**Background**
People with weak arm muscles can often still steer a forearm that they can't lift. A specialist maker of aids wants a powered arm support for the right arm, mounted on an electric wheelchair. It carries the forearm's weight while the user moves it by hand. Mobility dealers sell it, and fit and adjust it at the user's home with hand tools. About 100 are made a year. The maker has a small machine shop and assembly benches, and regular suppliers for castings, mouldings, sheet work, printed plastics, springs, heat treatment, finishing and electronics.

**Goals**
- Lift at the forearm is set by keys from 0 to 45 N, the whole range within 10 s. It stays within 4.5 N of its setting anywhere in reach.
- The forearm rest reaches 400 mm from the mount, moves through 500 mm of height and turns aside 80 degrees each way. It takes forearms up to 80 mm across.
- Keys level the support fore and aft by 5 degrees each way, the whole range within 20 s, with 45 N at full reach.
- The arm locks on a key press, and by itself when power fails. A power failure never removes the lift.
- If the forearm slips out at the top setting, the rest stops within 100 mm.

**Constraints**
- It mounts on the chair's flat bar, 40 x 25 mm with rounded edges, which lies crosswise with its broad side level.
- Supply is 24 V from the chair's battery, 30 W rated. The keypad is supplied separately.
- Locked, with a forearm in it, it bears 50 N sideways on the rest, anywhere in reach, without lasting damage.
- The post beside the armrest is at most 120 mm wide. The whole weighs at most 6 kg.
- Use is indoors, with short trips outdoors: dust, crumbs and an occasional splash.

---

**What the forearm asks of each joint**

1. *Loads.* I take two links, 320 mm from shoulder to elbow and 319 mm from elbow to the cup's pivot. Then 45 N asks 45 x 0.319 = 14.4 N m at the elbow. The cup's middle stands at most 0.48 m from the swivel axis, and leaning the support forward by 5.5 degrees adds 0.055 m. There the payload gives 45 x 0.535 = 24 N m and the arm's own weight some 4 more, so levelling must move 28 N m. A side push of 50 N puts 24 N m on the swivel's lock.

**Carrying weight without power**

2. *Springs carry, motors only adjust.* Motors in the joints would have to hold 14 N m all day, sense the user's intent, and drop the arm when power fails. A counterweight 100 mm behind the elbow would weigh 14.4 / 0.1 = 144 N, or 15 kg. Springs do neither.

3. *One carriage sets both links.* A spring that pulls in proportion to the distance between an anchor, a below the pivot, and a point r along the link balances a load in every pose: F x L = k x a x r. The forward link could carry its own spring, but the elbow would then need a second adjuster. Instead a parallel link brings its angle down to a 36 mm lever on the shoulder axis. The upright has a 72 mm tail there. Both anchors ride on one carriage with 40 mm of travel, and each millimetre gives 10.7 x 36 / 319 = 1.21 N at the cup. The upper anchor rises to 2 mm under the axis. A through shaft would block it, so the shoulder turns on two stub axles.

4. *Springs and cords.* The forward link's spring (4.2 mm wire, 10.7 N/mm) pulls 10.7 x 77.6 = 830 N at most, which is 650 MPa in its coils. Its sheave halves that to 415 N in a 1.5 mm HMPE cord that breaks at 2.5 kN. The upright's spring (2 mm wire, 1.35 N/mm) works through two runs of cord and pulls 176 N at most. Both lie in the upright. They need 220 N and 30 N of wound-in tension, or the proportion is lost.

**Two screws that hold their setting**

5. *Force.* At worst the forward link's cord lifts the carriage with 830 N and the upright's pulls it down with 80 N, so the screw carries 750 N. A 20 W planetary gearmotor drives a Tr10x2 screw through a 20:24 belt and gives 1.1 kN at 4.7 mm/s. The thread's lead angle is 4 degrees, so it locks itself. Two angular contact bearings (1.5 kN static) take the thrust, and a miniature rail guides the carriage.

6. *Levelling.* The tilt block turns on two pins in the foot. A 5 W worm gearmotor lies between the cheeks and turns an M8 screw 52 mm behind the axis. It gives 600 N, or 31 N m against the 28 needed. Pins in slots stop the tilt at 6 degrees; the controller halts at 5.5.

**Locks that work when power fails**

7. *Teeth, not friction.* A spring-applied brake for 15 N m weighs well over 1 kg, and three are needed. Steel pawls drop into toothed rims of 48 mm radius on lever and upright, and a bolt drops into the swivel's collar. Springs shut them and small solenoids hold them open. The price is steps of 7 degrees, 39 mm at the cup.

8. *Swivel bolt.* The collar must pass the housing's 38 mm bore, so the bolt acts at a radius of only 17.75 mm: 24 / 0.01775 = 1.35 kN. Its 5 mm nose sees about 150 MPa in bending, against some 900 at yield. At a pitch of 18 degrees the 5.3 mm holes would break into each other at their floor; at 24 degrees 1.6 mm of web remains.

9. *Catch.* A sensor watches the lever's teeth. When the lever rises too fast, the locks shut.

**An arm that passes round the user's arm**

10. *Upright.* Two 3 mm spars alone would twist under a cup that hangs 0.13 m to one side. An extruded tube screwed between them closes the section, and the upright's spring runs inside it.

11. *Forward link.* It bows 68 mm outboard, then returns inboard to the cup. Cut from solid it would start as a block of 320 x 102 x 30 mm, 2.6 kg, so it is cast in A356.

12. *Cup.* It pitches on two ball bearings and yaws on its carrier. A wave washer's friction keeps the empty cup from swinging.

**Leads past a turning joint**

13. The leads of the tilt motor, its encoder and the level sensor run down the hollow spindle, past the belt in a guide tube. Stops limit the swivel to 90 degrees each way and so limit their twist. No wire goes beyond the shoulder. The supply's plug has three ways, so it can't enter a motor's two-way header.

**Making 100 a year**
- Covers, saddle and lock bases: sintered PA12. This volume doesn't repay moulds, and bosses and nut pockets need no draft.
- Chassis plates and spars: laser-cut 6061, with fits finished on the mill or in jigs.
- Hubs, carriage, swivel housing, foot and parallel link: milled 6061 or 7075.
- Pawls and lever sector: laser-cut wear steel. Pawl posts, stop posts, bolt and lever arm: 42CrMo4.
- Spindle, axles and screws: turned stainless. Nuts and slider: bronze.
- Hanger, carrier and cup: laser-cut 5052, bent or rolled.
- Bought: gearmotors, rail, bearings, belt, solenoids, sensors, cords and connectors.

**Assembly and service**
1. Build the foot round its motor, with tilt block and spindle.
2. Add the swivel housing, collar, stop pin, upper bearing, nut and bolt lock.
3. Fit the near plate, then near hub and spar with tube and spring, lever arm, force drive and linkage. Reeve the forward link's cord while this side is open.
4. On the bench, press far hub and lever sector onto the far plate's axle by their bearings' inner rings, so that no ball carries the push. Close with this group.
5. Lean the upright back, reeve its cord from the front, and set both preloads.
6. Slide in the board; fit link, cup and covers.

For service, the board comes out to the rear once the far badge, which is glued over a screw, the far side frame, the rear cover and the board's four screws are off.

**Check against the brief**
- Lift 0 to 45 N: the stroke changes it by 48 N, and I expect 47 N net; to be tested. Time: met, 8.5 s.
- Within 4.5 N: to be tested. I estimate 3 N, of which 2 come from the parallel link's give.
- Reach: met, at least 0.44 m from the bar. Height: met, about 570 mm. Turning aside: met, 90 degrees.
- Forearm 80 mm: met, the lined cup opens 90 mm.
- Levelling: angle met, 5.5 degrees each way; the 16 s at full load are to be tested, since the drive has only a tenth to spare.
- Locking and lift without power: met, but for one question. The swivel's steps are coarse, 0.20 m at full reach: may the arm swing that far before it locks? I ask the buyer, since a no means a larger collar and housing bore. A loaded tooth releases only when the arm is in balance.
- Catch within 100 mm: to be tested; I estimate 50 mm.
- Bar: met at its nominal size. Windows of 44 x 26 mm take it, and two set screws clamp it; a dealer needs only a 3 mm hex key for them. But EN 10058 lets the bar be 26 mm thick, which leaves no play, so the windows must become higher.
- 24 V: met. 30 W: to be tested. The motors are rated at 20 and 5 W and the held solenoids take 2 W, but the force motor can give 18 W at its shaft, so its input may be higher. Peaks reach 2.9 A, or 70 W; unless the buyer confirms that the supply bears them, the controller needs lower current limits.
- 50 N sideways: met by the sum at the shoulder, not shown at the elbow, and to be tested. The lock holds, but with the arm raised the moment is 36 N m. Over 41 mm that puts 0.88 kN on a shoulder bearing, and the springs add to it: half of the parallel link's 14.4 / 0.036 = 400 N, less some 60 N that the upright's cord takes off, makes 1.02 kN. A 6801 bearing, rated about 1 kN static, would just miss that. The shoulder has 6901 bearings, 24 mm across on the same 12 mm bore and rated 1.46 kN, or 1.46 / 1.02 = 1.43 times this sum. I want at least a fifth above it, since it leaves out the arm's own weight and the parallel link's harder pull when the upright leans forward. The elbow is the weakest place: with the link raised, push and payload put 21 N m on bearings 19 mm apart, which with half of the 400 N makes 1.3 kN against 1.37 rated. That is a twentieth to spare, not a fifth, so they must be stronger or sit wider apart, and the test must cover them too; 100 N would dent shoulder and elbow bearings.
- Width: met with the arm ahead, 106 mm over the bosses; missed with it turned fully aside, since the post turns with the arm and is some 175 mm long. A shorter post means packing drive and locks anew, so I ask the buyer: may it pass 120 mm while the arm is turned aside?
- Mass: 4.9 kg specified. My sum of the pieces is nearer 5.4 kg, still under 6; to be weighed.
- Dust, crumbs and splashes: to be tested. Covers overlap, but have no seals, so it must be settled whether the locks' teeth and the board need shields.

**Open points, not yet in the model that follows**
- Post width and swivel steps: release waits for the buyer's answers, since a no to either means a new housing.
- Supply peaks and shields against dirt: to be settled before release.
- Elbow bearings and bar windows: release waits for both changes.

design.py (build123d, millimetres) builds the pieces and their assembly, and ends with product, the parts list, where each made piece names the folder of its shop programs. Its other words: bodies: what moves as one, the first standing still; joins: how the copies of a body hold; joints: a tree, each at 0 in the pose drawn; stops: copies that meet at the end of a range; loops: pins that close a linkage; couples: gears, screws, belts and cables; followers: pushed along until they touch; springs: their two ends; cables: drawn only; order: each copy with the way it comes from, and how far; show: about six seconds of the product at work; stands: false if it is held, hung or bolted down; mounted: what a wall, door or bench holds; along: threaded on before the wire is fixed; carries: the load of its use; yearly: how many are made in a year; spec: the ratings, loads, sizes and flows of such a product; drives: what moves each axis; tools: tool points with their payload. Part 1 of 5:

FILE: design.py
"""Powered, spring-balanced arm support for a wheelchair."""
import math
from functools import cache

from build123d import *


# ---- Axes and pose. x is forward, y inboard (toward the user), z up.
FOOT_TURN = 17  # the foot against the housing
TILT_Z, TILT_RANGE = 89, 6  # to the stops; the controller halts half a degree before them
SWIVEL_X, SWIVEL_RANGE = 34, 90  # swivel axis ahead of the shoulder
HUB_Z = 380
UPRIGHT_L = 320  # shoulder to elbow
LEAN, LEAN_BACK, LEAN_FORWARD = 23, 45, 25  # line of the two pivots, from the vertical
SKEW = 4  # that line leans this much more than the casing
SLOPE, ELBOW_RANGE = 35, 50  # the forward link under the horizontal; travel each way from square
LOAD_DROP = 6  # the load hangs on the dipping pitch axis, so many degrees under the line from elbow to eye; the lever is set to it
LEVER_UP = 48  # the most that the load's line rises over the horizontal
EYE_X, LINK_MID = 318, 26  # cup pivot ahead of the elbow and above it, along the link
CRANK = 31  # the truss runs outboard by a little less than this angle, the shank back inboard by it
EYE_TURN, EYE_DIP = 18, 20  # cup pitch axis: turned from y, and dipping inboard
PITCH = 5
YAW, YAW_OUT, YAW_IN = 3, 25, 85  # a lift turns the cup 37 outward, and the way from plate to mouth turns the forearm 45 inward

# ---- Foot
FOOT_W, CHEEK_T, CHEEK_PAD = 28, 3, 9.5  # half width; thickness at the rim and at the inner pad
CHEEK_TOP = (0, 7, 98)  # centre and radius of the top edge
CHEEK_EDGE = [(-56, 0), (4, 0, 18), (38, 40, 70), (39, 120), (-91, 120)]
CHEEK_CORNERS = [(-56, 0, 8), (-76, 69, 12), (39, 97, 10)]
WINDOW_X, WINDOW_Z, WINDOW_L, WINDOW_H = -21, 21, 44, 26  # for the adapter's flat bar, 40 x 25 to EN 10058, with its edges rounded

# ---- Housing, from the shoulder axis
WALL = 2.5
HEAD_W, SIDE_TAPER = 51, 0.054  # half width at the shoulder, and its loss for each mm down
SOLE_Z = -252
BOSS_R, BOSS_W = 21, 53
BADGE_D, BADGE_T, BEZEL_D = 35, 1.5, 38
NOSE_X, COLLAR_TOP, COLLAR_R = 93, 28, 36
CROTCH, TOE_X = (35, -71), 83
LEG_TOP, LEG_FOOT, HEEL = (-18, -12), (52, -225), (-22, -251)  # rear edge of the frame's leg
COLLAR_SCREW, COLLAR_SEAT = (80, 7), 24
TOE_SCREW, TOE_SEAT = (67, -242), 33
COVER_SCREWS = [(-4, -80), (35, -219)]
BULGE_X = 32  # middle of its elliptical sections: z, front, half width
BULGE = [(-5, 84, 38), (-53, 89, 39), (-100, 91, 38), (-150, 89, 36), (-190, 83, 31), (-215, 75, 23), (-235, 64, 12)]
COVER_STEP, COVER_R = 1.5, 22  # the rear cover lies this far under the frame's face; its corners
COVER_BACK = [(12, -84), (-12, -81), (-40, -70), (-66, -52), (-98, -42), (-135, -43), (-175, -45), (-215, -38), (-256, -20)]  # z, x
COVER_RIM = [(-92, 7), (-76, 1), (-54, -14), (-36, -36), (-22, -54), (2, -63)]
COVER_CREASE, CREASE_SLOPE, COVER_FLARE = -71, 16, (1, 4)  # above this crease, which rises toward the back, the cover flares out by so much over so far
PANEL_X, PANEL_Z, PANEL_H = -43, -168, 84  # flat for sockets and switch
SWITCH_Z, SOCKET_ZS = -142, (-170, -194)
SEAM = 0.2  # half the gap between two shells

# ---- Upright, in the casing's own frame: x across it, z along it
DRUM_R, DRUM_W, DRUM_EDGE, DRUM_BLEND = 67, 42, 4, 10
HUMP, HUMP_R, HUMP_W = (-6, 7), 68, 20  # raised band behind the casing
DRUM_OPEN = (58, 67)  # the rim is open underneath, so many degrees forward and back
CASE_W, CASE_BACK_W, CASE_BACK = 25, 22, -31
CASE_SECTIONS = [(20, -16, 43, 55), (335, -14, 40, 52)]  # z, rear and front edge of the flat, front
CASE_TOP_R, NOTCH_Z, LEDGE_X = 11.5, 296, 45  # the ledge ends before the elbow's buffer
CASE_HEEL = (-24, 292, 7.5)
CASE_SCREW, SIGHT_HOLE, DRUM_SCREW = (13, 232), (13, 252), (-39, -1)
CAP_D, CAP_H = 17, 3

# ---- Forward link, from the elbow axis: x along the fork, z square to it
SECTOR_R, SECTOR_T, BLOCK_W = 52, 1.9, 17
FORK_W, FORK_END, FORK_CREST, FORK_ROOT, FORK_HEEL = 27, -45, -37.5, 12, 18.5
FORK_SCREWS, STOP_SCREW = [(-36, 26), (0, 26)], (-15, 11)
ROOT_Z, KNEE_Z = (13.5, 42.5), (17.5, 34.5)  # underside and top at the fork's end and at the knee
BEND_NEAR, BEND_FAR, KNEE = 53, 32, (130, -59)
LINK_EDGE, WINDOW_EDGE, SHANK_D, TIP_D, TIP_L, EYE_D = 3.5, 1.5, 18, 20, 57, 27
TRUSS_WINDOWS = [[(23, -18), (42, -18), (86, -6), (31, 21.5), (23, 21.5)], [(50, -19), (92, -10.5), (154, -40.5), (124, -58.5)]]

# ---- Cup, from the middle of the eye
CARRIER_T, CARRIER_BEND_R = 4.76, 5.5
HANGER_T, BEND_R, HANGER_Y, HANGER_KNEE, HANGER_DROP, HANGER_FOOT = 3.42, 4.3, 12, 21, 53, -23
HANGER_TOP, HANGER_EDGES = (1, 9, 13), [(-13, 18), (-13, 24), (-16, 27)]  # rear and front edge at knee, heel and toe
BRIGHT_SCREWS, DARK_SCREWS = [(0, -46.5), (11, -46.5)], [(-3, -16), (13, -16)]  # the bright ones clear the bend
CUP_AXIS, CUP_R, CUP_T, LINING_T = (10, 74, -22), 51, 1.52, 4
CUP_RISE, CUP_ROLL = 5, 9  # how it lies on its saddle
CUP_ENDS, CUP_GIRTH, CUP_CORNERS = (-27, 103), 174, (12, 50)

# ---- Tilt drive and swivel
PAD_Y = FOOT_W - CHEEK_PAD  # the cheeks' pads, each side of the middle
TILT_ARM, TILT_MOTOR_Z, BRIDGE_TOP = 52, 60, 76  # screw behind the axis; the gearbox's face; top of the bridge
BRIDGE_X, BRIDGE_SCREWS, FOOT_SPACER, FOOT_SEAT = (-65.5, -9), [(-37, 68), (-20, 68)], (25.5, 45), 2.8
CLAMP_X, CLAMP_SCREWS, BAR_SCREW_Y = (2, 17), [(7.5, 14), (12, 28)], 10  # block ahead of the windows; its two set screws press the bar against their rear edges
SENSOR_Z, SENSOR_PITCH = 68, 22  # level sensor on the bridge's front
WORM_HOLES = [(x, y) for x in (-8, 25) for y in (-9, 9)]  # of the 46 x 32 worm gearbox, from its shaft
BLOCK_TOP, TILT_W, TILT_PITCH = 102, 18, 1.25
TILT_PIN_D, TILT_PIN_IN, TILT_BUSH_D, TILT_BUSH_L = 10, 11, 12, 7  # wrapped bush to ISO 3547: seat H7, journal f7
TILT_STOP, TILT_STOP_D, TILT_STOP_IN = 20, 6, 5  # a pin in each cheek, so far ahead of the axis and so deep in the block's slot
TILT_HUB, TILT_THRUST, TILT_SCREW_L = (1.1, 6.5), 5.5, 41  # the screw's hub, height of its thrust bearing, and its tip, from the gearbox's face
FLANGE_D, FLANGE_T, FLANGE_PCD = 37, 4, 30
SPINDLE_D, SPINDLE_BORE, SPINDLE_MOUTH = 20, 12, (14, 75)  # ISO 6004 bearings; the bore is wider for so far from the top
NECK_D, NECK_L, SWIVEL_FLANGE, SWIVEL_PILLAR = 48, 14, 12, 10
SWIVEL_LOW, SWIVEL_HIGH = -263, -191  # outer faces of the two bearings, from the shoulder
SWIVEL_BOLT_X, SWIVEL_PIN_D, SWIVEL_PIN_L, SWIVEL_PIN_R = 22, 8, 18, 23.5
COLLAR_D, STOP_COLLAR, LOCK_COLLAR = 24, (32, 12), (37.6, 12)  # sleeve between the inner rings; diameter and height of its bands for the stop pin and for the lock
BUFFER_D, LEVER_BUFFER, ELBOW_BUFFER_D = 12, (18, 5), 16  # polyurethane sleeves of the swivel's, the lever's and the elbow's stops

# ---- Chassis and force drive, from the shoulder axis
CHASSIS_Y, CHASSIS_T = 24.5, 4.76
DOWEL_D, DOWEL_L, DOWEL_X, DECK_DOWEL_Z, DOWEL_PLAY = 4, 10, 25.5, -145.5, 1.5  # each plate finds its place by one round hole and one slot, which is so much longer than wide
AXLE_PCD, AXLE_FLANGE = 21, 3
EAR_R, EAR_WINDOW = 62, (20, 44, 152, 239)  # each plate's ear carries a lock; radii and angles of the window that the drum's post swings in
CLIP_AT, LEAD_BUSH = (-14, -55), (4, 6, 5)  # where a clip holds the locks' leads to each plate; bore, diameter and length of the bushes that take them through it
STOP_R, STOP_PIN_D, STOP_D, STOP_SLOT = 30, 6, 10, 11  # the shoulder's stop pin above the axis, its sleeve, and the hubs' slot, which the sleeve meets only at the ends
STROKE, ANCHOR, ANCHOR_STEP = 40, 2, 8.5  # carriage travel; upper anchor under the axis at the least force; second anchor under the first
RAIL_X, RAIL_Z, RAIL_L, RAIL_H, RAIL_BLOCKS = 23, -82.5, 118, 13, (-43.5, -79)  # miniature rail 12
CARRIAGE_Y, LUG_Y, LUG_Z, HORN_X = (-3.5, 1.5), -17.5, (-93, -72), (-16, -9.5)
NOSE_Y, ANCHOR_BOSS = (-1, 4), 0.75  # its nose is stepped aside between the two anchor pulleys; boss under the second
SCREW_AT, SCREW_D, SCREW_LEAD = (-3, -9.5), 10, 2  # Tr10x2
NUT_Z, NUT_W, OVERTRAVEL = (-89, -77), 16, 3  # so far past each end of the stroke, the lug meets the screw's collar, or its horn the lever's buffer
DECK_Z, DECK_SCREWS = (-158, -142), [(15, -150), (36, -150)]
GUIDE_D, GUIDE_BORE, GUIDE_FLANGE, GUIDE_END, GUIDE_SCREWS = 12, 9.6, 2.5, -180.4, [(26, -17.5), (26, 17.5)]  # tube that takes the leads through the belt's loop, down to the spindle
TIE_AT = (SWIVEL_X, -2.3, -153)
DECK_WEB = 3  # between the screw's two bearings; the spacer between their inner rings is matched to it, and at most 0.02 longer
MOTOR_Y, MOTOR_Z, MOTOR_PCD, MOTOR_SHIFT = 4.5, -155, 26, 0.5  # face of a 32 mm planetary gearbox, set aside so that the belt clears the tube; it shifts so far each way to tension the belt
PULLEY_TEETH = (24, 20)  # HTD 3M; on the screw and on the motor
MAGNET_AT, HALL_LEAD, HALL_HOLES = (-16, -85.5), 4.8, [(-4.5, 6.5), (-4.5, 16.5)]  # each limit switch closes this far before its sensing spot, give or take 0.7; its holes, from that spot
BOARD_AT, BOARD_SIZE, BOARD_HOLES, BOARD_STAND, BOARD_T = (7, -115.5), (68, 50), (60, 42), 5, 1.6
BOARD_PLUGS = {"J1": (-20, -20), "J2": (18, 20), "J3": (19, -20), "J4": (-29, 9), "J5": (-29, -0.5), "J6": (-5, -20), "J8": (30, -7), "J9": (30, 7),  # from its middle
               "J10": (-21, 20), "J11": (-29, -10), "J12": (9, -20), "J13": (-11, 20)}
XH_PITCH = 2.5  # JST XH plugs: three ways for the supply, on the outer two, and two ways for each motor

# ---- Locks. A spring shuts each, and a solenoid holds it open. Lever and upright have a pawl: x points from the shoulder axis to its tooth, z away from the plate
LEVER_LOCK_AT, UPRIGHT_LOCK_AT = 205, 170  # where the teeth stand, round the axis from the front over the top
RIM_R, TOOTH_PITCH, GAP_W, GAP_DEPTH, GAP_RAMP = 48, 7, 2.85, 3.7, (2.2, 1.1)  # on the lever, a ramp leads the pawl into each gap while the cup flies up
LEVER_RIM, LEVER_GAPS, UPRIGHT_RIM, UPRIGHT_GAPS = (-27, 110), range(-12, 7), (70, 194.5), range(-9, 1)  # ends of each rim, from the lever's pin and in the casing; its gaps, counted from the one in use
PAWL_T, PAWL_TOOTH, PAWL_BITE, PAWL_BACK, PAWL_LIFT = 4.76, 2.5, 2.7, 53.5, 8.5
PAWL_PIVOT, PAWL_PIVOT_D = (47, 27.5), 6  # on the tooth's tangent, so that a load neither lifts the pawl nor draws it in
PAWL_SPRING_Y, LOCK_SCREWS, SENSOR_HOLE = 12.5, [(58, -3), (53, 14)], (55, 5.5)
SOLENOID_AT, SOLENOID_STROKE, SOLENOID_AXIS = (55, -22), 2.5, 6.3  # radius and angle of its middle
SOLENOID_FRAME, SOLENOID_HOLES, PLUNGER_D, PLUNGER_OUT, PUSH_CAP = (20, 12, 11), [(-5, 0), (5, 0)], 4, 12.5, 1.5
LEVER_PAD, UPRIGHT_FLOOR, UPRIGHT_LEVEL = 4, 2.4, 3.2  # thickness of the two bases; the upright's pawl, from its plate
STUD_D, STUD_FLANGE, STUD_BODY = 6, (14, 1.3), 10  # the pawls' posts and the lever's stop, each clamped to its plate by a nut
BOLT_Z, BOLT_D, BOLT_NOSE, BOLT_BITE, BOLT_L, BOLT_HOLE = -211, 8, 5, 2.1, 16, (5.3, 2.5)  # the swivel's bolt enters a row of holes in the stop collar
BOLT_PITCH, BOLT_STEPS, BRACKET_T, BRACKET_SCREW_Y = 24, range(-3, 5), 2.8, 9.5  # degrees between the holes; the holes, counted from the one in use
PAWL_SPRING = dict(wire=0.35, outer=6, coils=6, free=10.5, fitted=6)  # 0.65 N shut, 0.9 N open
BOLT_SPRING = dict(wire=0.3, outer=5, coils=5, free=10.5, fitted=7.7)  # 0.45 N shut, 0.85 N open

# ---- Linkage and balancers, in the casing's frame
SPAR_Y, SPAR_T, HUB_T, HUB_POST_Y = 13.5, 3.04, 6.35, 8.9  # the tail's pulleys stand off the carriage, toward which the cord bends the tail
LEVER_R, LEVER_Y, LEVER_T, TAIL_R = 36, 11, 5, 72  # short side of the parallelogram; its arms; the upright's tail
ROD_T, ROD_RAIL, ROD_GUIDE, ROD_DRUM = 5, (36.3, 46.3), (3, 32), 1.9  # parallel link, from its lower pin; the guide pulley stands above the cord's run from drum to anchor
ROD_BACK, ROD_RIB, ROD_BELLY, ROD_EYE_D, ROD_EYE_W = 8, (29.5, 273.5), 1, 18, 10  # up to the rib's corner it is thickened to this y, and at its knee it is so much wider: it bears the blow of the lever's catch and stop
ROD_BEND, HOOK_D, HOOK_IN, ROD_SINK = 267.5, 5.5, 2, 0.6  # where it bends back over the spring; the hooks' holes, and how far from a hole's middle a loop bears; recess under the pulleys' hubs
CORD_TURN, CORD_TURN_D, ADJUSTER = (37.6, 42.5), 9, (-7.3, 200)  # boss that turns the cord's dead leg up the rail; y and z of the lug of its preload screw
SHEAVE_Z, SHEAVE_Y, SHEAVE_BACK, SHEAVE_GUIDE, SHEAVE_TRAVEL, SHEAVE_HOOK = 100, -4, ROD_BACK + 3.2, (-2.5, 15.5), (-44, 15), 118.5
CORD_D, BIG_PITCH, SMALL_PITCH = 1.5, 20, 17  # pulleys and drums of each cord have one size
RACE_D, BIG_W, BIG_HUB_D, END_PLAY = 8, 8, 15, 0.1  # the big pulleys run on needle bearings HK0808, the parallel link on HK0810
BIG_FLANGE = (10, 1.5)  # a screw draws the flange of a big pulley's pin into its seat
CIRCLIP, E_CLIP = (7.6, 0.9, 0.65), (4, 0.75, 1.25)  # diameter and width of the groove, and the pin's end beyond it: DIN 471 on those pins, DIN 6799 on the pawls' posts
LEVER_HEX, LEVER_SQUARE, LEVER_HUB_D = 7, 10, 28  # the lever's pin is keyed in both arms, since catch and stop each act on one of them
ARM_HUB_D, ARM_WINDOW = 24, (-27, -13.5, 8)  # the lever's near arm; ends and width of its window
POST_D, POST_NECK, POST_R = 4, 1.8, (15.5, 13.5)  # posts for the cords' eyes; from the middle of the big and of the small drum
TAIL_GUIDE, SLIDER_X, SLIDER_TRAVEL = (31, -65), 40.5, (-10, 89)
SLIDER_EYE, SLIDER_BAR, SLIDER_PLAY = -18, (-13, 9), 0.2  # from the spring's eye: the cord's eye, and the ends of its two runners
BRIDGE_Z, PRELOAD_Z, PRELOAD_L, TAB_T, TAB_HOLE = 277, 262.5, 30, 3, 4.2  # the upright's spring hangs in two thin, countersunk eyes
PRELOAD_FLATS = (3.2, 3)  # width and length of the flats on a preload screw's tip, by which a spanner to ISO 691 holds it against its lock nut
TUBE_X, TUBE_Z, TUBE_WALL, TUBE_RIB = (30.5, 46.3, 50.5), (17, 273), 1.3, (6.6, 4.8)  # extrusion between the spars: its back, the front of its sides and its crown; width and height of its tapped ribs
TUBE_SCREW_X, TUBE_HUB_ZS, TUBE_SPAR_ZS = 38.5, (28, 41), (110, 185, 262)
SPAR_BACK, SPAR_WAIST, CASE_LUG_T, CASE_LUG_SCREWS = 15.5, 29, 4.76, (9, 17)  # the spars' rear edge clears the link's spring; lugs reach back from it to the casing's screws
HUB_SPACER, HUB_SCREW, HUB_R = (53, 6), (16, 48), 16
ELBOW_NOSE, ELBOW_STOP_X, ELBOW_SPIGOT = 13, 20.5, 6  # radius round the elbow's bearings; where the link's cross wall lands on the buffer; ends of the buffer's post
# Balance: F x L = k x a x r. 1.21 N at the cup for each mm of the carriage: from nothing to 47 N over its stroke.
# Forward link: k = 1.21 x 319 / 36 = 10.7 N/mm. Upright: 1.21 x 320 / 72 = 5.4 N/mm, from a 1.35 N/mm spring on two falls.
# Their lengths are taken inside the loops; each is fitted so that its pull is in proportion to the distance between its anchor and its link.
LINK_SPRING = dict(wire=4.2, outer=27, coils=25, free=127, tension=220, loop=13)  # tension: wound in, N; 830 N at most: 650 MPa in the coils, of 770 allowed, and 1040 in the loops
UPRIGHT_SPRING = dict(wire=2, outer=16, coils=44, free=107, tension=30, loop=9)  # 176 N at most: 780 MPa in the coils, of 890 allowed, and 1260 in the loops
SHEAR_MODULUS = 81500

# ---- Under the cup
SADDLE_Z, SADDLE_SCREWS, YAW_STOP_R, YAW_STOP_D, THRUST_T = -60.5, (-15, 21), 16, 5, 1  # from the cup's axis
EYE_BEARINGS, EYE_FACE, SHIM_T = (-9.5, 3.5), 9.5, 0.46  # along the pitch axis: the two bearings, and the flat under the friction washer
HEEL_BLOCK = (-6, 17, 10, 14.5)  # rear and front end, depth, height


def sin(degrees):
    return math.sin(math.radians(degrees))


def cos(degrees):
    return math.cos(math.radians(degrees))


def polar(r, degrees, about=(0, 0)):
    return about[0] + r * cos(degrees), about[1] + r * sin(degrees)


ELBOW = polar(UPRIGHT_L, 90 - SKEW)
EYE_Y = KNEE[1] + (EYE_X - KNEE[0]) * sin(CRANK) / cos(CRANK)
SHANK_L = (EYE_X - KNEE[0]) / cos(CRANK) - TIP_L
FOOT = Rot(0, 0, FOOT_TURN)
HOUSING = Pos(-SWIVEL_X, 0, HUB_Z)
UPRIGHT = HOUSING * Rot(0, LEAN - SKEW, 0)
LINK = UPRIGHT * Pos(ELBOW[0], 0, ELBOW[1]) * Rot(0, SLOPE - LEAN + SKEW, 0)
SHANK = Pos(*KNEE, LINK_MID) * Rot(0, 0, CRANK) * Rot(0, 90, 0)  # in the link; z runs along the shank
EYE = Pos((LINK * Pos(EYE_X, EYE_Y, LINK_MID)).position) * Rot(0, 0, EYE_TURN) * Rot(-EYE_DIP, 0, 0)  # y is the pitch axis
HANGER = EYE * Rot(0, -PITCH, 0) * Rot(EYE_DIP, 0, 0)
SADDLE = HANGER * Pos(CUP_AXIS) * Rot(0, 0, YAW)
CUP_SEAT = Rot(0, -CUP_RISE, 0) * Rot(CUP_ROLL, 0, 0)
EYE_RISE = math.degrees(math.atan2(LINK_MID, EYE_X))
ELBOW_DROP = SLOPE - EYE_RISE - LEAN
LEVER_ANGLE = 180 - SKEW - ELBOW_DROP - LOAD_DROP  # the lever points away from the load
LEVER_PIN, TAIL, ROD_PIN = polar(LEVER_R, LEVER_ANGLE), polar(TAIL_R, -90 - SKEW), polar(LEVER_R, 180 + EYE_RISE - LOAD_DROP)
LEVER = UPRIGHT * Rot(0, 180 - LEVER_ANGLE, 0)
ROD = UPRIGHT * Pos(LEVER_PIN[0], 0, LEVER_PIN[1])
LEVER_STOP = polar(LEVER_BUFFER[0] / 2 + 8, 270 + LEVER_UP, polar(LEVER_R, 180 + LEVER_UP))
for spring, point, depth, falls in ((LINK_SPRING, LEVER_PIN, ANCHOR, 1), (UPRIGHT_SPRING, TAIL, ANCHOR + ANCHOR_STEP, 2)):
    rate = SHEAR_MODULUS * spring["wire"] ** 4 / (8 * (spring["outer"] - spring["wire"]) ** 3 * spring["coils"])
    spring["fitted"] = round(spring["free"] - spring["tension"] / rate + falls * math.dist(point, polar(depth, LEAN - SKEW - 90)), 1)
SWIVEL_MID = (SWIVEL_LOW + SWIVEL_HIGH) / 2
SPAR_OUT, HUB_OUT, CHASSIS_OUT = SPAR_Y + SPAR_T, SPAR_Y + SPAR_T + HUB_T, CHASSIS_Y + CHASSIS_T
SHOULDER_SEAT = (SPAR_OUT + 1, SPAR_OUT + 7)  # ends of a shoulder bearing: on the hub's lip, and on the stub axle's shoulder, a little outside the hub
NEAR, FAR = -1, 1  # outboard and inboard side
X, Y, Z = Vector(1, 0, 0), Vector(0, 1, 0), Vector(0, 0, 1)


def outline(*corners):
    """A sketch through corners (x, y), or (x, y, radius) where they are rounded."""
    with BuildSketch() as sketch:
        with BuildLine():
            Polyline(*[c[:2] for c in corners], close=True)
        make_face()
        for x, y, r in [c for c in corners if len(c) > 2]:
            fillet(sketch.vertices().sort_by_distance((x, y, 0))[0], r)
    return sketch.sketch


def wrapped(*discs):
    """A sketch whose edge runs anticlockwise round discs (x, y, r); it passes outside those with a negative r."""
    runs = []
    for (x0, y0, r0), (x1, y1, r1) in zip(discs, discs[1:] + discs[:1]):
        out = math.degrees(math.atan2(y1 - y0, x1 - x0) - math.acos((r0 - r1) / math.hypot(x1 - x0, y1 - y0)))
        runs.append((polar(r0, out, (x0, y0)), polar(r1, out, (x1, y1))))
    with BuildSketch() as sketch:
        with BuildLine():
            for (a, b), (c, _) in zip(runs, runs[1:] + runs[:1]):
                run = Line(a, b)
                if math.dist(b, c) > 1e-6:
                    TangentArc(b, c, tangent=run % 1)
        make_face()
    return sketch.sketch


def discs(d, *centres):
    """A sketch of equal circles."""
    with BuildSketch() as sketch:
        with Locations(*centres or [(0, 0)]):
            Circle(d / 2)
    return sketch.sketch


def panel(x0, x1, y0, y1, r=0):
    """A rectangular sketch between two x and two y."""
    with BuildSketch() as sketch:
        with Locations(((x0 + x1) / 2, (y0 + y1) / 2)):
            RectangleRounded(abs(x1 - x0), abs(y1 - y0), r) if r else Rectangle(abs(x1 - x0), abs(y1 - y0))
    return sketch.sketch


def blended(r, *sketches):
    """The sketches as one, with every sharp corner rounded."""
    with BuildSketch() as sketch:
        for part in sketches:
            add(part)
        ways = lambda v: [e % t for e in sketch.edges() for t in (0, 1) if (e @ t - Vector(v)).length < 1e-5]
        fillet([v for v in sketch.vertices() if ways(v)[0].cross(ways(v)[1]).length > 0.05], r)
    return sketch.sketch


def arc_slot(r, start, end, width):
    with BuildSketch() as sketch:
        SlotArc(Edge.make_three_point_arc(*[polar(r, a) for a in (start, (start + end) / 2, end)]), width)
    return sketch.sketch


def pie(inner, outer, start, end):
    """A sketch between two radii and two angles."""
    with BuildSketch() as sketch:
        Circle(outer)
        if inner:
            Circle(inner, mode=Mode.SUBTRACT)
        add(outline((0, 0), *[polar(2 * outer, start + k * (end - start) / 3) for k in range(4)]), mode=Mode.INTERSECT)
    return sketch.sketch


def across(sketch, y0, y1, mode=Mode.ADD):
    """Extrudes a side view (x, z) from y0 to y1."""
    return extrude(Plane.XZ.offset(-y0) * sketch, abs(y1 - y0), dir=Y * (1 if y1 > y0 else -1), mode=mode)


def upward(sketch, z0, z1, mode=Mode.ADD):
    """Extrudes a plan view (x, y) from z0 to z1."""
    return extrude(Plane.XY.offset(z0) * sketch, abs(z1 - z0), dir=Z * (1 if z1 > z0 else -1), mode=mode)


def at_y(y, places):
    return [(x, y, z) for x, z in places]


def at_z(z, places):
    return [(x, y, z) for x, y in places]


def facing(point, out):
    """A place at the point, with its z along out."""
    return Location(Plane(point, z_dir=out))


def holes(points, out, d, depth, sink=0, bore=None):
    """Holes from the face that looks along out; sink: diameter of a 90 degree countersink; bore: diameter and depth of a counterbore."""
    with Locations(*[facing(p, out) for p in points]):
        Cylinder(d / 2, depth, align=(Align.CENTER, Align.CENTER, Align.MAX), mode=Mode.SUBTRACT)
        if sink:
            Cone(d / 2, sink / 2, (sink - d) / 2, align=(Align.CENTER, Align.CENTER, Align.MAX), mode=Mode.SUBTRACT)
        if bore:
            Cylinder(bore[0] / 2, bore[1], align=(Align.CENTER, Align.CENTER, Align.MAX), mode=Mode.SUBTRACT)


PITCHES = {2: 0.4, 3: 0.5, 4: 0.7, 5: 0.8, 6: 1, 8: 1.25}  # ISO metric coarse
CLEAR = {2: 2.4, 3: 3.4, 4: 4.5, 5: 5.5, 6: 6.6}
PIN_FIT, BEARING_FIT, LEAD_IN, GLUE_GAP = 0.03, 0.014, 0.3, 0.05  # reamed undersize; bored N7
NEEDLE_FIT, SLIP_FIT = 0.025, 0.02  # bored R7, for a drawn cup in aluminium or in a thin hub; reamed oversize
SINK = {3: 6.72, 4: 8.96, 5: 11.2, 6: 13.44}  # ISO 10642 heads


def tapped(points, out, m, depth):
    """Blind threads, with the tap drill three pitches deeper."""
    holes(points, out, m - PITCHES[m], depth + 3 * PITCHES[m], bore=(m, depth))


def sunk(points, out, m, depth):
    """Clearance holes for countersunk screws."""
    holes(points, out, CLEAR[m], depth, sink=SINK[m])


def seats(points, out, d, depth, under=PIN_FIT):
    """Holes that take a pin or a bearing of diameter d with a press, with a lead-in."""
    holes(points, out, d - under, depth, sink=d + 2 * LEAD_IN)


def hexagon(flats):
    with BuildSketch() as sketch:
        RegularPolygon(flats / 2, 6, major_radius=False)
    return sketch.sketch


def turned(*corners):
    """Revolves a half section (r, z) about z."""
    revolve(Plane.XZ * outline(*corners), Axis.Z)


# ================================================================ Covers
def side_y(z):
    return HEAD_W + SIDE_TAPER * z


def leg_x(z):
    """Rear edge of the side frame's leg."""
    return LEG_TOP[0] + (LEG_FOOT[0] - LEG_TOP[0]) * (z - LEG_TOP[1]) / (LEG_FOOT[1] - LEG_TOP[1])


def side_plane(inset=0):
    return Plane((0, inset - HEAD_W, 0), x_dir=X, z_dir=(0, -1, -SIDE_TAPER))


def tapered(profile, inset, edge):
    """A side view extruded out to the sloping near face, and rounded there."""
    with BuildPart() as slab:
        across(profile, 5, -70)
        split(bisect_by=side_plane(inset), keep=Keep.BOTTOM)
        fillet(slab.faces().sort_by(Axis.Y)[0].edges(), edge)
    return slab.part


def frame_body(w=0):
    """Near half of the Y-shaped frame, w under its skin: collar, leg and sole."""
    root, tip = (CROTCH[0] - 1.2 * w, CROTCH[1] + 0.2 * w), (NOSE_X + 20, 16 + 1.6 * w)  # the collar's underside
    front = outline((-90, 80), (-90, -300), (TOE_X + 13 - w, -300), (*root, 24 + w), tip, (NOSE_X + 20, 80))
    rest = outline((-60, BOSS_R - 5 - w), (NOSE_X + 9, COLLAR_TOP + 3 - w), (NOSE_X + 9, -100), (TOE_X + 1 - w, SOLE_Z + w, 11 - w), (-60, SOLE_Z + w))
    nose = outline((-80, 30), (-80, w - HEAD_W - 5), (35, w - HEAD_W - 5, 100), (NOSE_X - w, w - HEAD_W + 1, COLLAR_R - w), (NOSE_X - w, 30))
    with BuildPart(mode=Mode.PRIVATE) as collar:
        upward(nose, SOLE_Z - 5, COLLAR_TOP - 4 * w)
        fillet(collar.faces().sort_by(Axis.Z)[-1].edges(), 11 - w)
        under = Plane((root[0], 0, root[1] - 0.3), z_dir=(tip[1] - root[1], 0, root[0] - tip[0]))
        split(bisect_by=under, keep=Keep.BOTTOM)
        fillet([e for e in collar.faces().filter_by(under)[0].edges() if (e @ 0.5).X > -70 and (e @ 0.5).Y < 29], 8 - w)
        across(outline((-90, 10), (CROTCH[0] + 12, 10), (CROTCH[0] + 12, CROTCH[1]), (NOSE_X, CROTCH[1]), (NOSE_X, -310), (-90, -310)), -70, 30)
    with BuildPart() as body:
        add(tapered(front, w, 10 - w))
        add(tapered(rest, w - 0.05, 4.5 - w), mode=Mode.INTERSECT)
        add(collar.part, mode=Mode.INTERSECT)
    return body.part


def bulge_body(w=0):
    with BuildPart() as body:
        for z, front, half in BULGE:
            with BuildSketch(Plane.XY.offset(z)):
                with Locations((BULGE_X, 0)):
                    Ellipse(front - BULGE_X - w, half - w, rotation=180)
        loft()
    return body.part


@cache
def cover_body(w=0):
    """The room that the rear cover encloses, w under its skin."""
    with BuildPart() as body:
        for z, back in COVER_BACK:
            half = side_y(z) - COVER_STEP - w
            with BuildSketch(Plane.XY.offset(z)):
                add(outline((70, -half), (70, half), (back + 1.1 * w, half, COVER_R - w), (back + 1.1 * w, -half, COVER_R - w)))
        loft()
    return body.part


def behind_leg(gap):
    """Side view of all that lies behind the frame's leg and above its sole."""
    return outline((leg_x(60) - gap, 60), (-120, 60), (-120, HEEL[1] + gap), (HEEL[0], HEEL[1] + gap), (LEG_FOOT[0] - gap, LEG_FOOT[1] + gap))


@cache
def frame_shell():
    """What both side frames share, on the near side."""
    with BuildPart() as frame:
        add(frame_body())
        add(bulge_body())
        add(frame_body(WALL), mode=Mode.SUBTRACT)
        add(bulge_body(WALL), mode=Mode.SUBTRACT)
        across(behind_leg(0), -70, 70, Mode.SUBTRACT)
        across(outline((0, 0), polar(60, 95), (-60, 60), polar(60, 198)), -70, 70, Mode.SUBTRACT)
        heel = HEEL[0] + 2
        upward(outline((-70, 10), (-70, -60), (15, -60), (15, -side_y(SOLE_Z) - 3), (heel, -side_y(SOLE_Z) + 1, COVER_R), (heel, 10)), SOLE_Z - 1, LEG_FOOT[1], Mode.SUBTRACT)
        across(discs(2 * BOSS_R + 0.6), -DRUM_W - 1.5, -BOSS_W)  # boss of the badge
        fillet(frame.faces().sort_by(Axis.Y)[0].edges(), 1.5)
        with BuildPart():  # columns of the collar and toe screws
            across(discs(16, COLLAR_SCREW), 0, -60)
            across(discs(13.5, TOE_SCREW), -CHASSIS_Y - CHASSIS_T, -60)
            add(frame_body(1), mode=Mode.INTERSECT)
        across(discs(2 * DRUM_R + 2.6), 10, -DRUM_W - 1.5, Mode.SUBTRACT)  # room for the drum
        across(outline((0, 10), (DRUM_R + 3, 10), (DRUM_R + 3, 40), (0, 40)), 10, -DRUM_W - 1.5, Mode.SUBTRACT)
        across(arc_slot(TAIL_R, -32, -12, 12.6), 10, -HUB_OUT - 0.6, Mode.SUBTRACT)  # room for the upright's tail
        upward(discs(NECK_D + 1, (SWIVEL_X, 0)), SOLE_Z - 1, SOLE_Z + WALL + 0.4, Mode.SUBTRACT)
        split(bisect_by=Plane.XZ.offset(SEAM), keep=Keep.TOP)
        holes([(0, -BOSS_W, 0)], -Y, BADGE_D + 0.6, BADGE_T, sink=BEZEL_D)
        sunk([(0, BADGE_T - BOSS_W, 0)], -Y, 5, 12)
        holes(at_y(-60, [TOE_SCREW]), -Y, CLEAR[4], 40, bore=(11, 60 - TOE_SEAT))
    return frame.part


def make_near_frame():
    with BuildPart() as frame:
        add(frame_shell())
        holes(at_y(-60, [COLLAR_SCREW]), -Y, CLEAR[5], 60, bore=(12, 60 - COLLAR_SEAT))
        holes(at_y(0, [COLLAR_SCREW]), Y, 11.3, 2.5)  # takes the far frame's spigot
    return frame.part


def make_far_frame():
    with BuildPart() as frame:
        add(mirror(frame_shell(), Plane.XZ, mode=Mode.PRIVATE))
        across(discs(11, COLLAR_SCREW), 1, -2.5)
        holes(at_y(60, [COLLAR_SCREW]), Y, CLEAR[5], 63, bore=(12, 55 - COLLAR_SEAT))
        across(Pos(COLLAR_SCREW) * hexagon(8.3), COLLAR_SEAT, 60, Mode.SUBTRACT)  # keeps the nut from turning
    return frame.part


def cover_screw_y(z):
    return side_y(z) - COVER_STEP - 0.6


def make_rear_cover():
    with BuildSketch() as above_rim:
        with BuildLine():
            Spline(*COVER_RIM)
            Polyline(COVER_RIM[-1], (80, COVER_RIM[-1][1]), (80, 40), (COVER_RIM[0][0], 40), COVER_RIM[0])
        make_face()
    flat = Plane.YZ.offset(PANEL_X) * panel(-13, 13, PANEL_Z - PANEL_H / 2, PANEL_Z + PANEL_H / 2, 6)
    crease = Plane((0, 0, COVER_CREASE), z_dir=(sin(CREASE_SLOPE), 0, cos(CREASE_SLOPE)))
    with BuildPart(mode=Mode.PRIVATE) as band:
        add(cover_body(-COVER_FLARE[0]))
        split(bisect_by=crease, keep=Keep.TOP)
        (step,) = band.faces().filter_by(crease)
        chamfer([e for e in step.edges() if (e @ 0.5).X < 69], COVER_FLARE[0] + 0.3, COVER_FLARE[1], reference=step)
    with BuildPart() as cover:
        add(cover_body())
        add(band.part)
        extrude(flat, 3, dir=-X)
        add(cover_body(WALL), mode=Mode.SUBTRACT)
        add(cover_body(WALL - COVER_FLARE[0]).split(crease.offset(COVER_FLARE[1] + WALL)), mode=Mode.SUBTRACT)
        across(behind_leg(2 * SEAM), -70, 70, Mode.INTERSECT)
        across(above_rim.sketch, -70, 70, Mode.SUBTRACT)
        extrude(flat, 8, dir=X, mode=Mode.SUBTRACT)
        extrude(Plane.YZ.offset(PANEL_X) * panel(-15, 15, PANEL_Z - PANEL_H / 2 - 2, PANEL_Z + PANEL_H / 2 + 2, 8), 3, dir=-X)
        for side in (NEAR, FAR):
            for x, z in COVER_SCREWS:  # posts that stand on the chassis
                across(discs(8, (x, z)), side * (CHASSIS_Y + CHASSIS_T), side * (cover_screw_y(z) - 1))
                holes([(x, side * (cover_screw_y(z) + 2), z)], Y * side, SINK[4], 2)
                sunk([(x, side * cover_screw_y(z), z)], Y * side, 4, 18)
        holes([(PANEL_X - 5, 0, z) for z in SOCKET_ZS], -X, 12.2, 8)
        extrude(Plane.YZ.offset(PANEL_X - 5) * panel(-6.45, 6.45, SWITCH_Z - 9.6, SWITCH_Z + 9.6), 8, dir=X, mode=Mode.SUBTRACT)
    return cover.part


def make_badge():
    with BuildPart() as badge:
        upward(discs(BADGE_D), 0, BADGE_T)
    return badge.part


def on_drum(edge):
    return all(abs(math.hypot(p.X, p.Z) - DRUM_R) < 0.01 for p in (edge @ 0, edge @ 0.5, edge @ 1))


def tube_section(w=0):
    """Plan view of the spar tube, w under its skin."""
    (back, side, crown), half = TUBE_X, SPAR_Y - w
    with BuildSketch() as section:
        with BuildLine():
            Polyline((side - 0.6 * w, half), (back + w, half), (back + w, -half), (side - 0.6 * w, -half))
            ThreePointArc((side - 0.6 * w, -half), (crown - w, 0), (side - 0.6 * w, half))
        make_face()
        fillet(section.vertices(), 1.8 - w)
    return section.sketch


def case_body(w=0):
    """Drum and casing as one body, w under the skin."""
    with BuildPart() as body:
        for z, rear, flat, front in CASE_SECTIONS:
            half, back = CASE_W - w, CASE_BACK + w
            with BuildSketch(Plane.XY.offset(z)) as section:
                with BuildLine():
                    Polyline((flat - w / 2, half), (rear, half), (back, CASE_BACK_W - w), (back, w - CASE_BACK_W), (rear, -half), (flat - w / 2, -half))
                    ThreePointArc((flat - w / 2, -half), (front - w, 0), (flat - w / 2, half))
                make_face()
                fillet(section.vertices().group_by(Axis.X)[0], 3 - w)
        loft(ruled=True)
        across(discs(2 * (DRUM_R - w)), w - DRUM_W, DRUM_W - w)
        if not w:
            fillet([e for e in body.edges() if on_drum(e) and abs((e @ 0.5).Y) > DRUM_W - 1], DRUM_EDGE)
            fillet([e for e in body.edges() if on_drum(e) and abs((e @ 0.5).Y) < CASE_W + 1 and (e @ 0.5).Z > 10], DRUM_BLEND)
        with BuildPart() as hump:
            across(discs(2 * (HUMP_R - w), HUMP), w - HUMP_W, HUMP_W - w)
            fillet(hump.edges().filter_by(GeomType.CIRCLE), 7 - w)
    return body.part


@cache
def case_shell():
    """The near half of casing and drum."""
    side_view = wrapped((-75, -75, 0), (75, -75, 0), (75, NOTCH_Z, 0), (ELBOW[0] + 30, NOTCH_Z + 18, -18), (*ELBOW, CASE_TOP_R), CASE_HEEL, (-75, 60, 0))
    opening = outline((0, 0), polar(90, -90 - DRUM_OPEN[1]), (-80, -90), (80, -90), polar(90, DRUM_OPEN[0] - 90))
    with BuildPart() as case:
        add(case_body())
        with BuildPart(mode=Mode.SUBTRACT):
            add(case_body(WALL))
            across(panel(LEDGE_X, 70, NOTCH_Z - WALL, 350), -CASE_W, CASE_W, Mode.SUBTRACT)  # ledge in the mouth
        across(side_view, -SEAM, -60, Mode.INTERSECT)
        across(opening, 1, WALL - DRUM_W + 0.1, Mode.SUBTRACT)
        upward(tube_section(-0.4), 2 * DRUM_R, TUBE_Z[1] + 0.5, Mode.SUBTRACT)  # room for the spar tube
        across(discs(14, CASE_SCREW), -SPAR_OUT - CASE_LUG_T, 1 - CASE_W)  # posts that stand on the spar's lug and on the hub cheek
        across(discs(8, DRUM_SCREW), -SPAR_Y - SPAR_T - HUB_T, 1 - DRUM_W)
        sunk(at_y(-CASE_W, [CASE_SCREW]), -Y, 5, 10)
        holes(at_y(-DRUM_W, [DRUM_SCREW]), -Y, CLEAR[3], 20, bore=(6, 15))
        holes(at_y(-CASE_W, [SIGHT_HOLE]), -Y, 6, 4)
        holes(at_y(-CASE_W, [ELBOW]), -Y, CLEAR[5], 4)
        holes([(0, -DRUM_W, 0)], -Y, 13, 4)
    return case.part


def make_near_casing():
    with BuildPart() as case:
        add(case_shell())
    return case.part


def make_far_casing():
    with BuildPart() as case:
        add(mirror(case_shell(), Plane.XZ, mode=Mode.PRIVATE))
    return case.part


# ================================================================ Forward link and cup
def sector_shape(limits, inset=0):
    """The round back of sectors and elbow block, drawn out to a rounded crest that is flush with the fork's ends."""
    crest = (FORK_CREST + inset, link_height(FORK_CREST, 1) + 0.5)
    with BuildSketch() as shape:
        add(wrapped((0, 0, SECTOR_R - inset), (*crest, 0)))
        add(limits, mode=Mode.INTERSECT)
        fillet(shape.vertices().sort_by_distance((*crest, 0))[0], 7)
    return shape.sketch


def make_sector():
    """Bright plate that closes the casing's mouth at each side of the elbow."""
    with BuildPart() as sector:
        across(sector_shape(outline((FORK_ROOT - 0.5, -9, 9), (FORK_ROOT - 0.5, link_height(FORK_ROOT, 1), 6), (-60, link_height(-60, 1)), (-60, -60), polar(64, 245))), 0, SECTOR_T)
        holes(at_y(0, FORK_SCREWS), -Y, CLEAR[6], SECTOR_T)
        holes(at_y(0, [STOP_SCREW]), -Y, CLEAR[3], SECTOR_T)
        holes([(0, 0, 0)], -Y, 14.6, SECTOR_T)
    return sector.part


def shank_point(along, aside=0):
    return polar(aside, CRANK + 90, polar(along, CRANK, KNEE))


def link_height(x, k):
    """Underside (k = 0) or top (k = 1) of the wedge that fork and truss lie in."""
    return ROOT_Z[k] + (KNEE_Z[k] - ROOT_Z[k]) * (x - FORK_END) / (KNEE[0] - FORK_END)

@cache
def link_casting():
    r, far = SHANK_D / 2, KNEE[0] + 80
    plan = outline((FORK_END - 10, -FORK_W), (BEND_NEAR, -FORK_W), (KNEE[0] - 3, KNEE[1] - r + 1.5), shank_point(3, 4 - r), shank_point(73, 4 - r), shank_point(73, r - 4), (*shank_point(34, r), 40), (BEND_FAR, FORK_W, 12), (FORK_END - 10, FORK_W))
    wedge = outline(*[(x, link_height(x, k)) for x, k in ((FORK_END - 5, 0), (far, 0), (far, 1), (FORK_END - 5, 1))])
    prong = outline((FORK_END + 5, FORK_HEEL, 4), (FORK_ROOT, 11), (far, 0), (far, 50), (FORK_CREST, ROOT_Z[1], 7), (FORK_END, LINK_MID, 8))
    with BuildPart() as link:
        upward(plan, 0, 50)
        across(wedge, -100, 100, Mode.INTERSECT)
        fillet([e for f in link.faces() if abs(f.normal_at().Z) > 0.95 for e in f.edges() if (e @ 0.5).X > FORK_END and e.length > 12 and abs((e % 0.5).Y) < 0.9 and (e @ 0.5).X < 185], LINK_EDGE)
        for window in TRUSS_WINDOWS:
            upward(outline(*[(*c, 2) for c in window]), 0, 50, Mode.SUBTRACT)
        fillet([e for f in link.faces() if abs(f.normal_at().Z) > 0.95 for wire in f.inner_wires() for e in wire.edges()], WINDOW_EDGE)
        across(prong, -100, 100, Mode.INTERSECT)
        upward(panel(FORK_END - 9, FORK_ROOT + 2, 1 - BLOCK_W - SECTOR_T, BLOCK_W + SECTOR_T - 1, 3), 0, 50, Mode.SUBTRACT)
        with BuildPart(mode=Mode.PRIVATE) as shank:
            with BuildSketch(Plane.XZ):
                with BuildLine():
                    RadiusArc((0, -r), (r, 0), -r)
                    Polyline((r, 0), (r, SHANK_L - 28), (TIP_D / 2, SHANK_L - 6), (TIP_D / 2, SHANK_L), (0, SHANK_L), (0, -r))
                make_face()
            revolve(axis=Axis.Z)
        add(SHANK * shank.part)
    return link.part


def make_forward_link():
    with BuildPart() as link:
        add(link_casting())
        upward(panel(FORK_END - 9, FORK_ROOT + 3, -BLOCK_W - SECTOR_T, BLOCK_W + SECTOR_T, 3.5), 0, 50, Mode.SUBTRACT)
        for side in (NEAR, FAR):
            sunk(at_y(side * FORK_W, FORK_SCREWS), Y * side, 6, 9)
        holes([(*shank_point(SHANK_L), LINK_MID)], (cos(CRANK), sin(CRANK), 0), 12, 24)  # socket of the tip
        holes([(*shank_point(SHANK_L - 11), LINK_MID - TIP_D / 2 - 1)], -Z, 4, 6.5)  # its set screw
    return link.part


TIP = LINK * SHANK * Pos(0, 0, SHANK_L + TIP_L)
EYE_IN_TIP = TIP.inverse() * EYE
EYE_SHOULDER, CUP_SLEEVE_L = EYE_BEARINGS[1] + 5, EYE_BEARINGS[1] - EYE_BEARINGS[0] - 5
PIVOT_L = HANGER_Y + HANGER_T - 0.5 - EYE_BEARINGS[0]  # its plain shank


def tip_blank():
    r = TIP_D / 2
    with BuildPart() as tip:
        with BuildSketch(Plane.XZ) as half:
            with BuildLine():
                neck = (r, -math.sqrt(EYE_D**2 / 4 - r * r))
                Polyline((0, EYE_D / 2), (0, -TIP_L - 22), (5.5, -TIP_L - 22), (5.98, -TIP_L - 21.5), (5.98, -TIP_L), (r - 0.5, -TIP_L), (r, 0.5 - TIP_L), neck)
                ThreePointArc(neck, (EYE_D / 2, 0), (0, EYE_D / 2))
            make_face()
            fillet(half.vertices().sort_by_distance((*neck, 0))[0], 12)
        revolve(axis=Axis.Z)
    return tip.part


def make_tip():
    with BuildPart() as tip:
        add(tip_blank())
        axis = (EYE_IN_TIP * Pos(Y)).position
        holes([axis * -25], -axis, 14, 40, bore=(16 - BEARING_FIT, 25 + EYE_SHOULDER))  # seat of two 688 bearings
        holes([axis * (EYE_FACE + 5)], axis, 34, 5)
    return tip.part


def hanger_line():
    """Corners (y, z) of the hanger's outer face, from its top down to its toe."""
    on_eye = lambda up: (HANGER_Y * cos(EYE_DIP) + up * sin(EYE_DIP), up * cos(EYE_DIP) - HANGER_Y * sin(EYE_DIP))
    knee = on_eye(-HANGER_KNEE)
    return [on_eye(HANGER_TOP[1] + HANGER_TOP[2] + 2), knee, (knee[0], -HANGER_DROP), (HANGER_FOOT, -HANGER_DROP)]


HANGER_FACE = hanger_line()[1][0]


def strip(line, t, radius, x0, x1):
    """Extrudes along x a sheet that lies to the left of the line (y, z) and is bent at its corners."""
    way = [math.degrees(math.atan2(b[1] - a[1], b[0] - a[0])) for a, b in zip(line, line[1:])]
    turn = [0, *[(b - a + 180) % 360 - 180 for a, b in zip(way, way[1:])], 0]
    back = [polar(t / cos(k / 2), w + 90 - k / 2, p) for p, w, k in zip(line, way + way[-1:], turn)]
    face = [(*p, radius + t * (k > 0)) if k else p for p, k in zip(line, turn)]
    rear = [(*p, radius + t * (k < 0)) if k else p for p, k in zip(back, turn)]
    extrude(Plane.YZ.offset(x0) * outline(*face, *rear[::-1]), x1 - x0, dir=X)


def make_hanger():
    knee, heel, toe = HANGER_EDGES
    line, leaning = hanger_line(), Rot(-EYE_DIP, 0, 0)
    with BuildPart(mode=Mode.PRIVATE) as shape:
        add(leaning * extrude(Plane.XZ * wrapped(HANGER_TOP, (knee[0], -HANGER_KNEE, 0), (knee[0], -40, 0), (knee[1] + 2, -40, 0), (knee[1], -HANGER_KNEE, 0)), 30, dir=Y, mode=Mode.PRIVATE))
        across(outline((knee[0], line[1][1]), (heel[0], -HANGER_DROP), (heel[0], -70), (heel[1], -70), (heel[1], 3 - HANGER_DROP), (knee[1], line[1][1])), HANGER_FACE - 4, 20)
        upward(outline((heel[0], HANGER_FACE - 3), (toe[0], HANGER_FOOT), (toe[1], HANGER_FOOT), (heel[1], HANGER_FACE - 3)), -70, -50)
    with BuildPart() as hanger:
        strip(line, HANGER_T, BEND_R, -30, 40)
        add(shape.part, mode=Mode.INTERSECT)
        holes([(0, 0, 0)], (0, -cos(EYE_DIP), sin(EYE_DIP)), 8.1, 20)
        holes(at_y(HANGER_FACE, BRIGHT_SCREWS), -Y, CLEAR[3], 5)
        holes(at_z(-HANGER_DROP, DARK_SCREWS), Z, CLEAR[4], 5)
    return hanger.part


def cup_blank(inset):
    """The cup laid flat."""
    (x0, x1), half = (CUP_ENDS[0] + inset, CUP_ENDS[1] - inset), CUP_GIRTH / 2 - inset
    return outline((x0, -half, CUP_CORNERS[0]), (x1, -half, CUP_CORNERS[1]), (x1, half, CUP_CORNERS[1]), (x0, half, CUP_CORNERS[0]))


def rolled(r0, r1, inset):
    """The cup's outline rolled between two radii about x."""
    (x0, x1), mean, half = (CUP_ENDS[0] + inset, CUP_ENDS[1] - inset), CUP_R - CUP_T / 2, CUP_GIRTH / 2 - inset
    on_roll = lambda x, s, r: (x, r * math.sin(s / mean), -r * math.cos(s / mean))
    angle = math.degrees(half / mean)
    with BuildPart() as shell:
        revolve(Rot(-angle, 0, 0) * (Plane.XZ * panel(x0, x1, -r0, -r1)), Axis.X, 2 * angle)
        for end, way, r in ((x0, -1, CUP_CORNERS[0]), (x1, 1, CUP_CORNERS[1])):
            for side in (NEAR, FAR):
                arc = [polar(r + 0.05, a, (0, half - r)) for a in range(0, 91, 6)]
                flat = [(end + way * (x - r), side * s) for x, s in arc]
                edge = Face.make_surface_from_curves(*[Edge.make_spline([on_roll(*p, radius) for p in flat]) for radius in (r0 - 1, r1 + 1)])
                add(max(shell.part.split(edge, Keep.ALL), key=lambda piece: piece.volume), mode=Mode.REPLACE)
    return shell.part


def cup_screws():
    """Places on the cup's outside, with z pointing into it."""
    return [Rot(-CUP_ROLL, 0, 0) * Pos(x, 0, -CUP_R) for x in SADDLE_SCREWS]


def make_cup():
    with BuildPart() as cup:
        add(rolled(CUP_R - CUP_T, CUP_R, 0))
        with Locations(*cup_screws()):
            Cylinder(CLEAR[3] / 2, 8, mode=Mode.SUBTRACT)
    return cup.part


def make_lining():
    with BuildPart() as lining:
        add(rolled(CUP_R - CUP_T - LINING_T, CUP_R - CUP_T, 0.5))
    return lining.part


SPANNER_HOLES = [(-5, 0), (5, 0)]


def make_elbow_cap():
    with BuildPart() as cap:
        with BuildSketch(Plane.XZ):
            with BuildLine():
                Polyline((0, CAP_H), (0, -11), (2, -11), (2.5, -10.5), (2.5, -2), (1.9, -2), (1.9, 0), (CAP_D / 2, 0), (CAP_D / 2, 0.6))
                TangentArc((0, CAP_H), (CAP_D / 2, 0.6), tangent=(1, 0))
            make_face()
        revolve(axis=Axis.Z)
    return cap.part


def make_elbow_screw():
    """The far cap. A pin spanner on it tightens both caps, as on a binding post."""
    with BuildPart() as cap:
        add(make_elbow_cap())
        holes(at_z(CAP_H, SPANNER_HOLES), Z, 2, CAP_H - 1)
    return cap.part


CARRIER_TOP, CARRIER_FLOOR = -HANGER_DROP - HANGER_T, CUP_AXIS[2] + SADDLE_Z - THRUST_T
CARRIER_TOE = HANGER_FOOT + 2.5
CARRIER_LINE = [(CARRIER_TOE, CARRIER_TOP), (24, CARRIER_TOP), (50, CARRIER_FLOOR), (CUP_AXIS[1] + 25, CARRIER_FLOOR)]  # its top face
HEEL_SCREW = ((BRIGHT_SCREWS[0][0] + BRIGHT_SCREWS[1][0]) / 2, HANGER_FACE + HANGER_T + HEEL_BLOCK[2] / 2)
YAW_SWING = (YAW_IN + YAW_OUT) / 2
YAW_STOP = polar(YAW_STOP_R, YAW_IN - YAW_SWING, CUP_AXIS[:2])


def make_carrier():
    rear, front = HANGER_EDGES[2]
    with BuildPart() as carrier:
        strip(CARRIER_LINE[::-1], CARRIER_T, CARRIER_BEND_R, -30, 40)
        upward(wrapped((rear + 1, CARRIER_TOE, 0), (front, CARRIER_TOE, 0), (CUP_AXIS[0] + 22, 14, 0), (*CUP_AXIS[:2], 22), (HEEL_BLOCK[0] - 1, 54, 0), (HEEL_BLOCK[0] - 1, 4, 0)), -100, 0, Mode.INTERSECT)
        holes(at_z(CARRIER_TOP, DARK_SCREWS), Z, 4, 5)
        holes(at_z(CARRIER_TOP, [HEEL_SCREW]), Z, CLEAR[4], 5)
        holes(at_z(CARRIER_FLOOR, [CUP_AXIS[:2]]), Z, CLEAR[5], 5)
        holes(at_z(CARRIER_FLOOR, [YAW_STOP]), Z, YAW_STOP_D - PIN_FIT, 5)
    return carrier.part


def make_heel_block():
    """Stiffens the corner between hanger and carrier"""
    rear, front, deep, high = HEEL_BLOCK
    y = HANGER_FACE + HANGER_T
    with BuildPart() as block:
        across(outline((rear, CARRIER_TOP), (front, CARRIER_TOP), (front, CARRIER_TOP + high, 3), (rear, CARRIER_TOP + high, 3)), y, y + deep)
        holes(at_y(y, BRIGHT_SCREWS), -Y, 3, deep)
        holes(at_z(CARRIER_TOP, [HEEL_SCREW]), -Z, 4, high)
    return block.part


def make_saddle():
    """Turns on the carrier and bears the cup"""
    with BuildPart() as saddle:
        upward(wrapped((-5, 0, 18), (13, 0, 18)), SADDLE_Z, -35)
        with Locations(CUP_SEAT):
            Cylinder(CUP_R, 120, rotation=(0, 90, 0), mode=Mode.SUBTRACT)
        holes([(0, 0, -35)], Z, 8.4, 30, bore=(12, -35 - SADDLE_Z - 4.8))
        upward(arc_slot(YAW_STOP_R, -YAW_SWING, YAW_SWING, YAW_STOP_D + 0.3), SADDLE_Z, SADDLE_Z + 4.8, Mode.SUBTRACT)
        with Locations(*[CUP_SEAT * place for place in cup_screws()]):
            Cylinder(2, 11, mode=Mode.SUBTRACT)  # brass inserts M3
    return saddle.part


def make_thrust_washer():
    with BuildPart() as washer:
        upward(discs(26), 0, THRUST_T)
        holes([(0, 0, THRUST_T)], Z, 8.3, THRUST_T)
    return washer.part


def make_cup_pivot():
    """A shoulder screw with a socket head on a flat collar."""
    with BuildPart() as pivot:
        turned((0, 4), (4.1, 4), (4.6, 3.5), (4.6, 1.6), (7.2, 1.6), (7.5, 1.3), (7.5, 0.5), (5.2, 0.5), (5.2, 0), (4, 0), (4, 0.4 - PIVOT_L), (3.6, -PIVOT_L),
               (2.3, -PIVOT_L), (2.3, -PIVOT_L - 2), (3, -PIVOT_L - 2), (3, -PIVOT_L - 7.6), (2.4, -PIVOT_L - 8.2), (0, -PIVOT_L - 8.2))
        upward(hexagon(5), 4, 0.5, Mode.SUBTRACT)
    return pivot.part
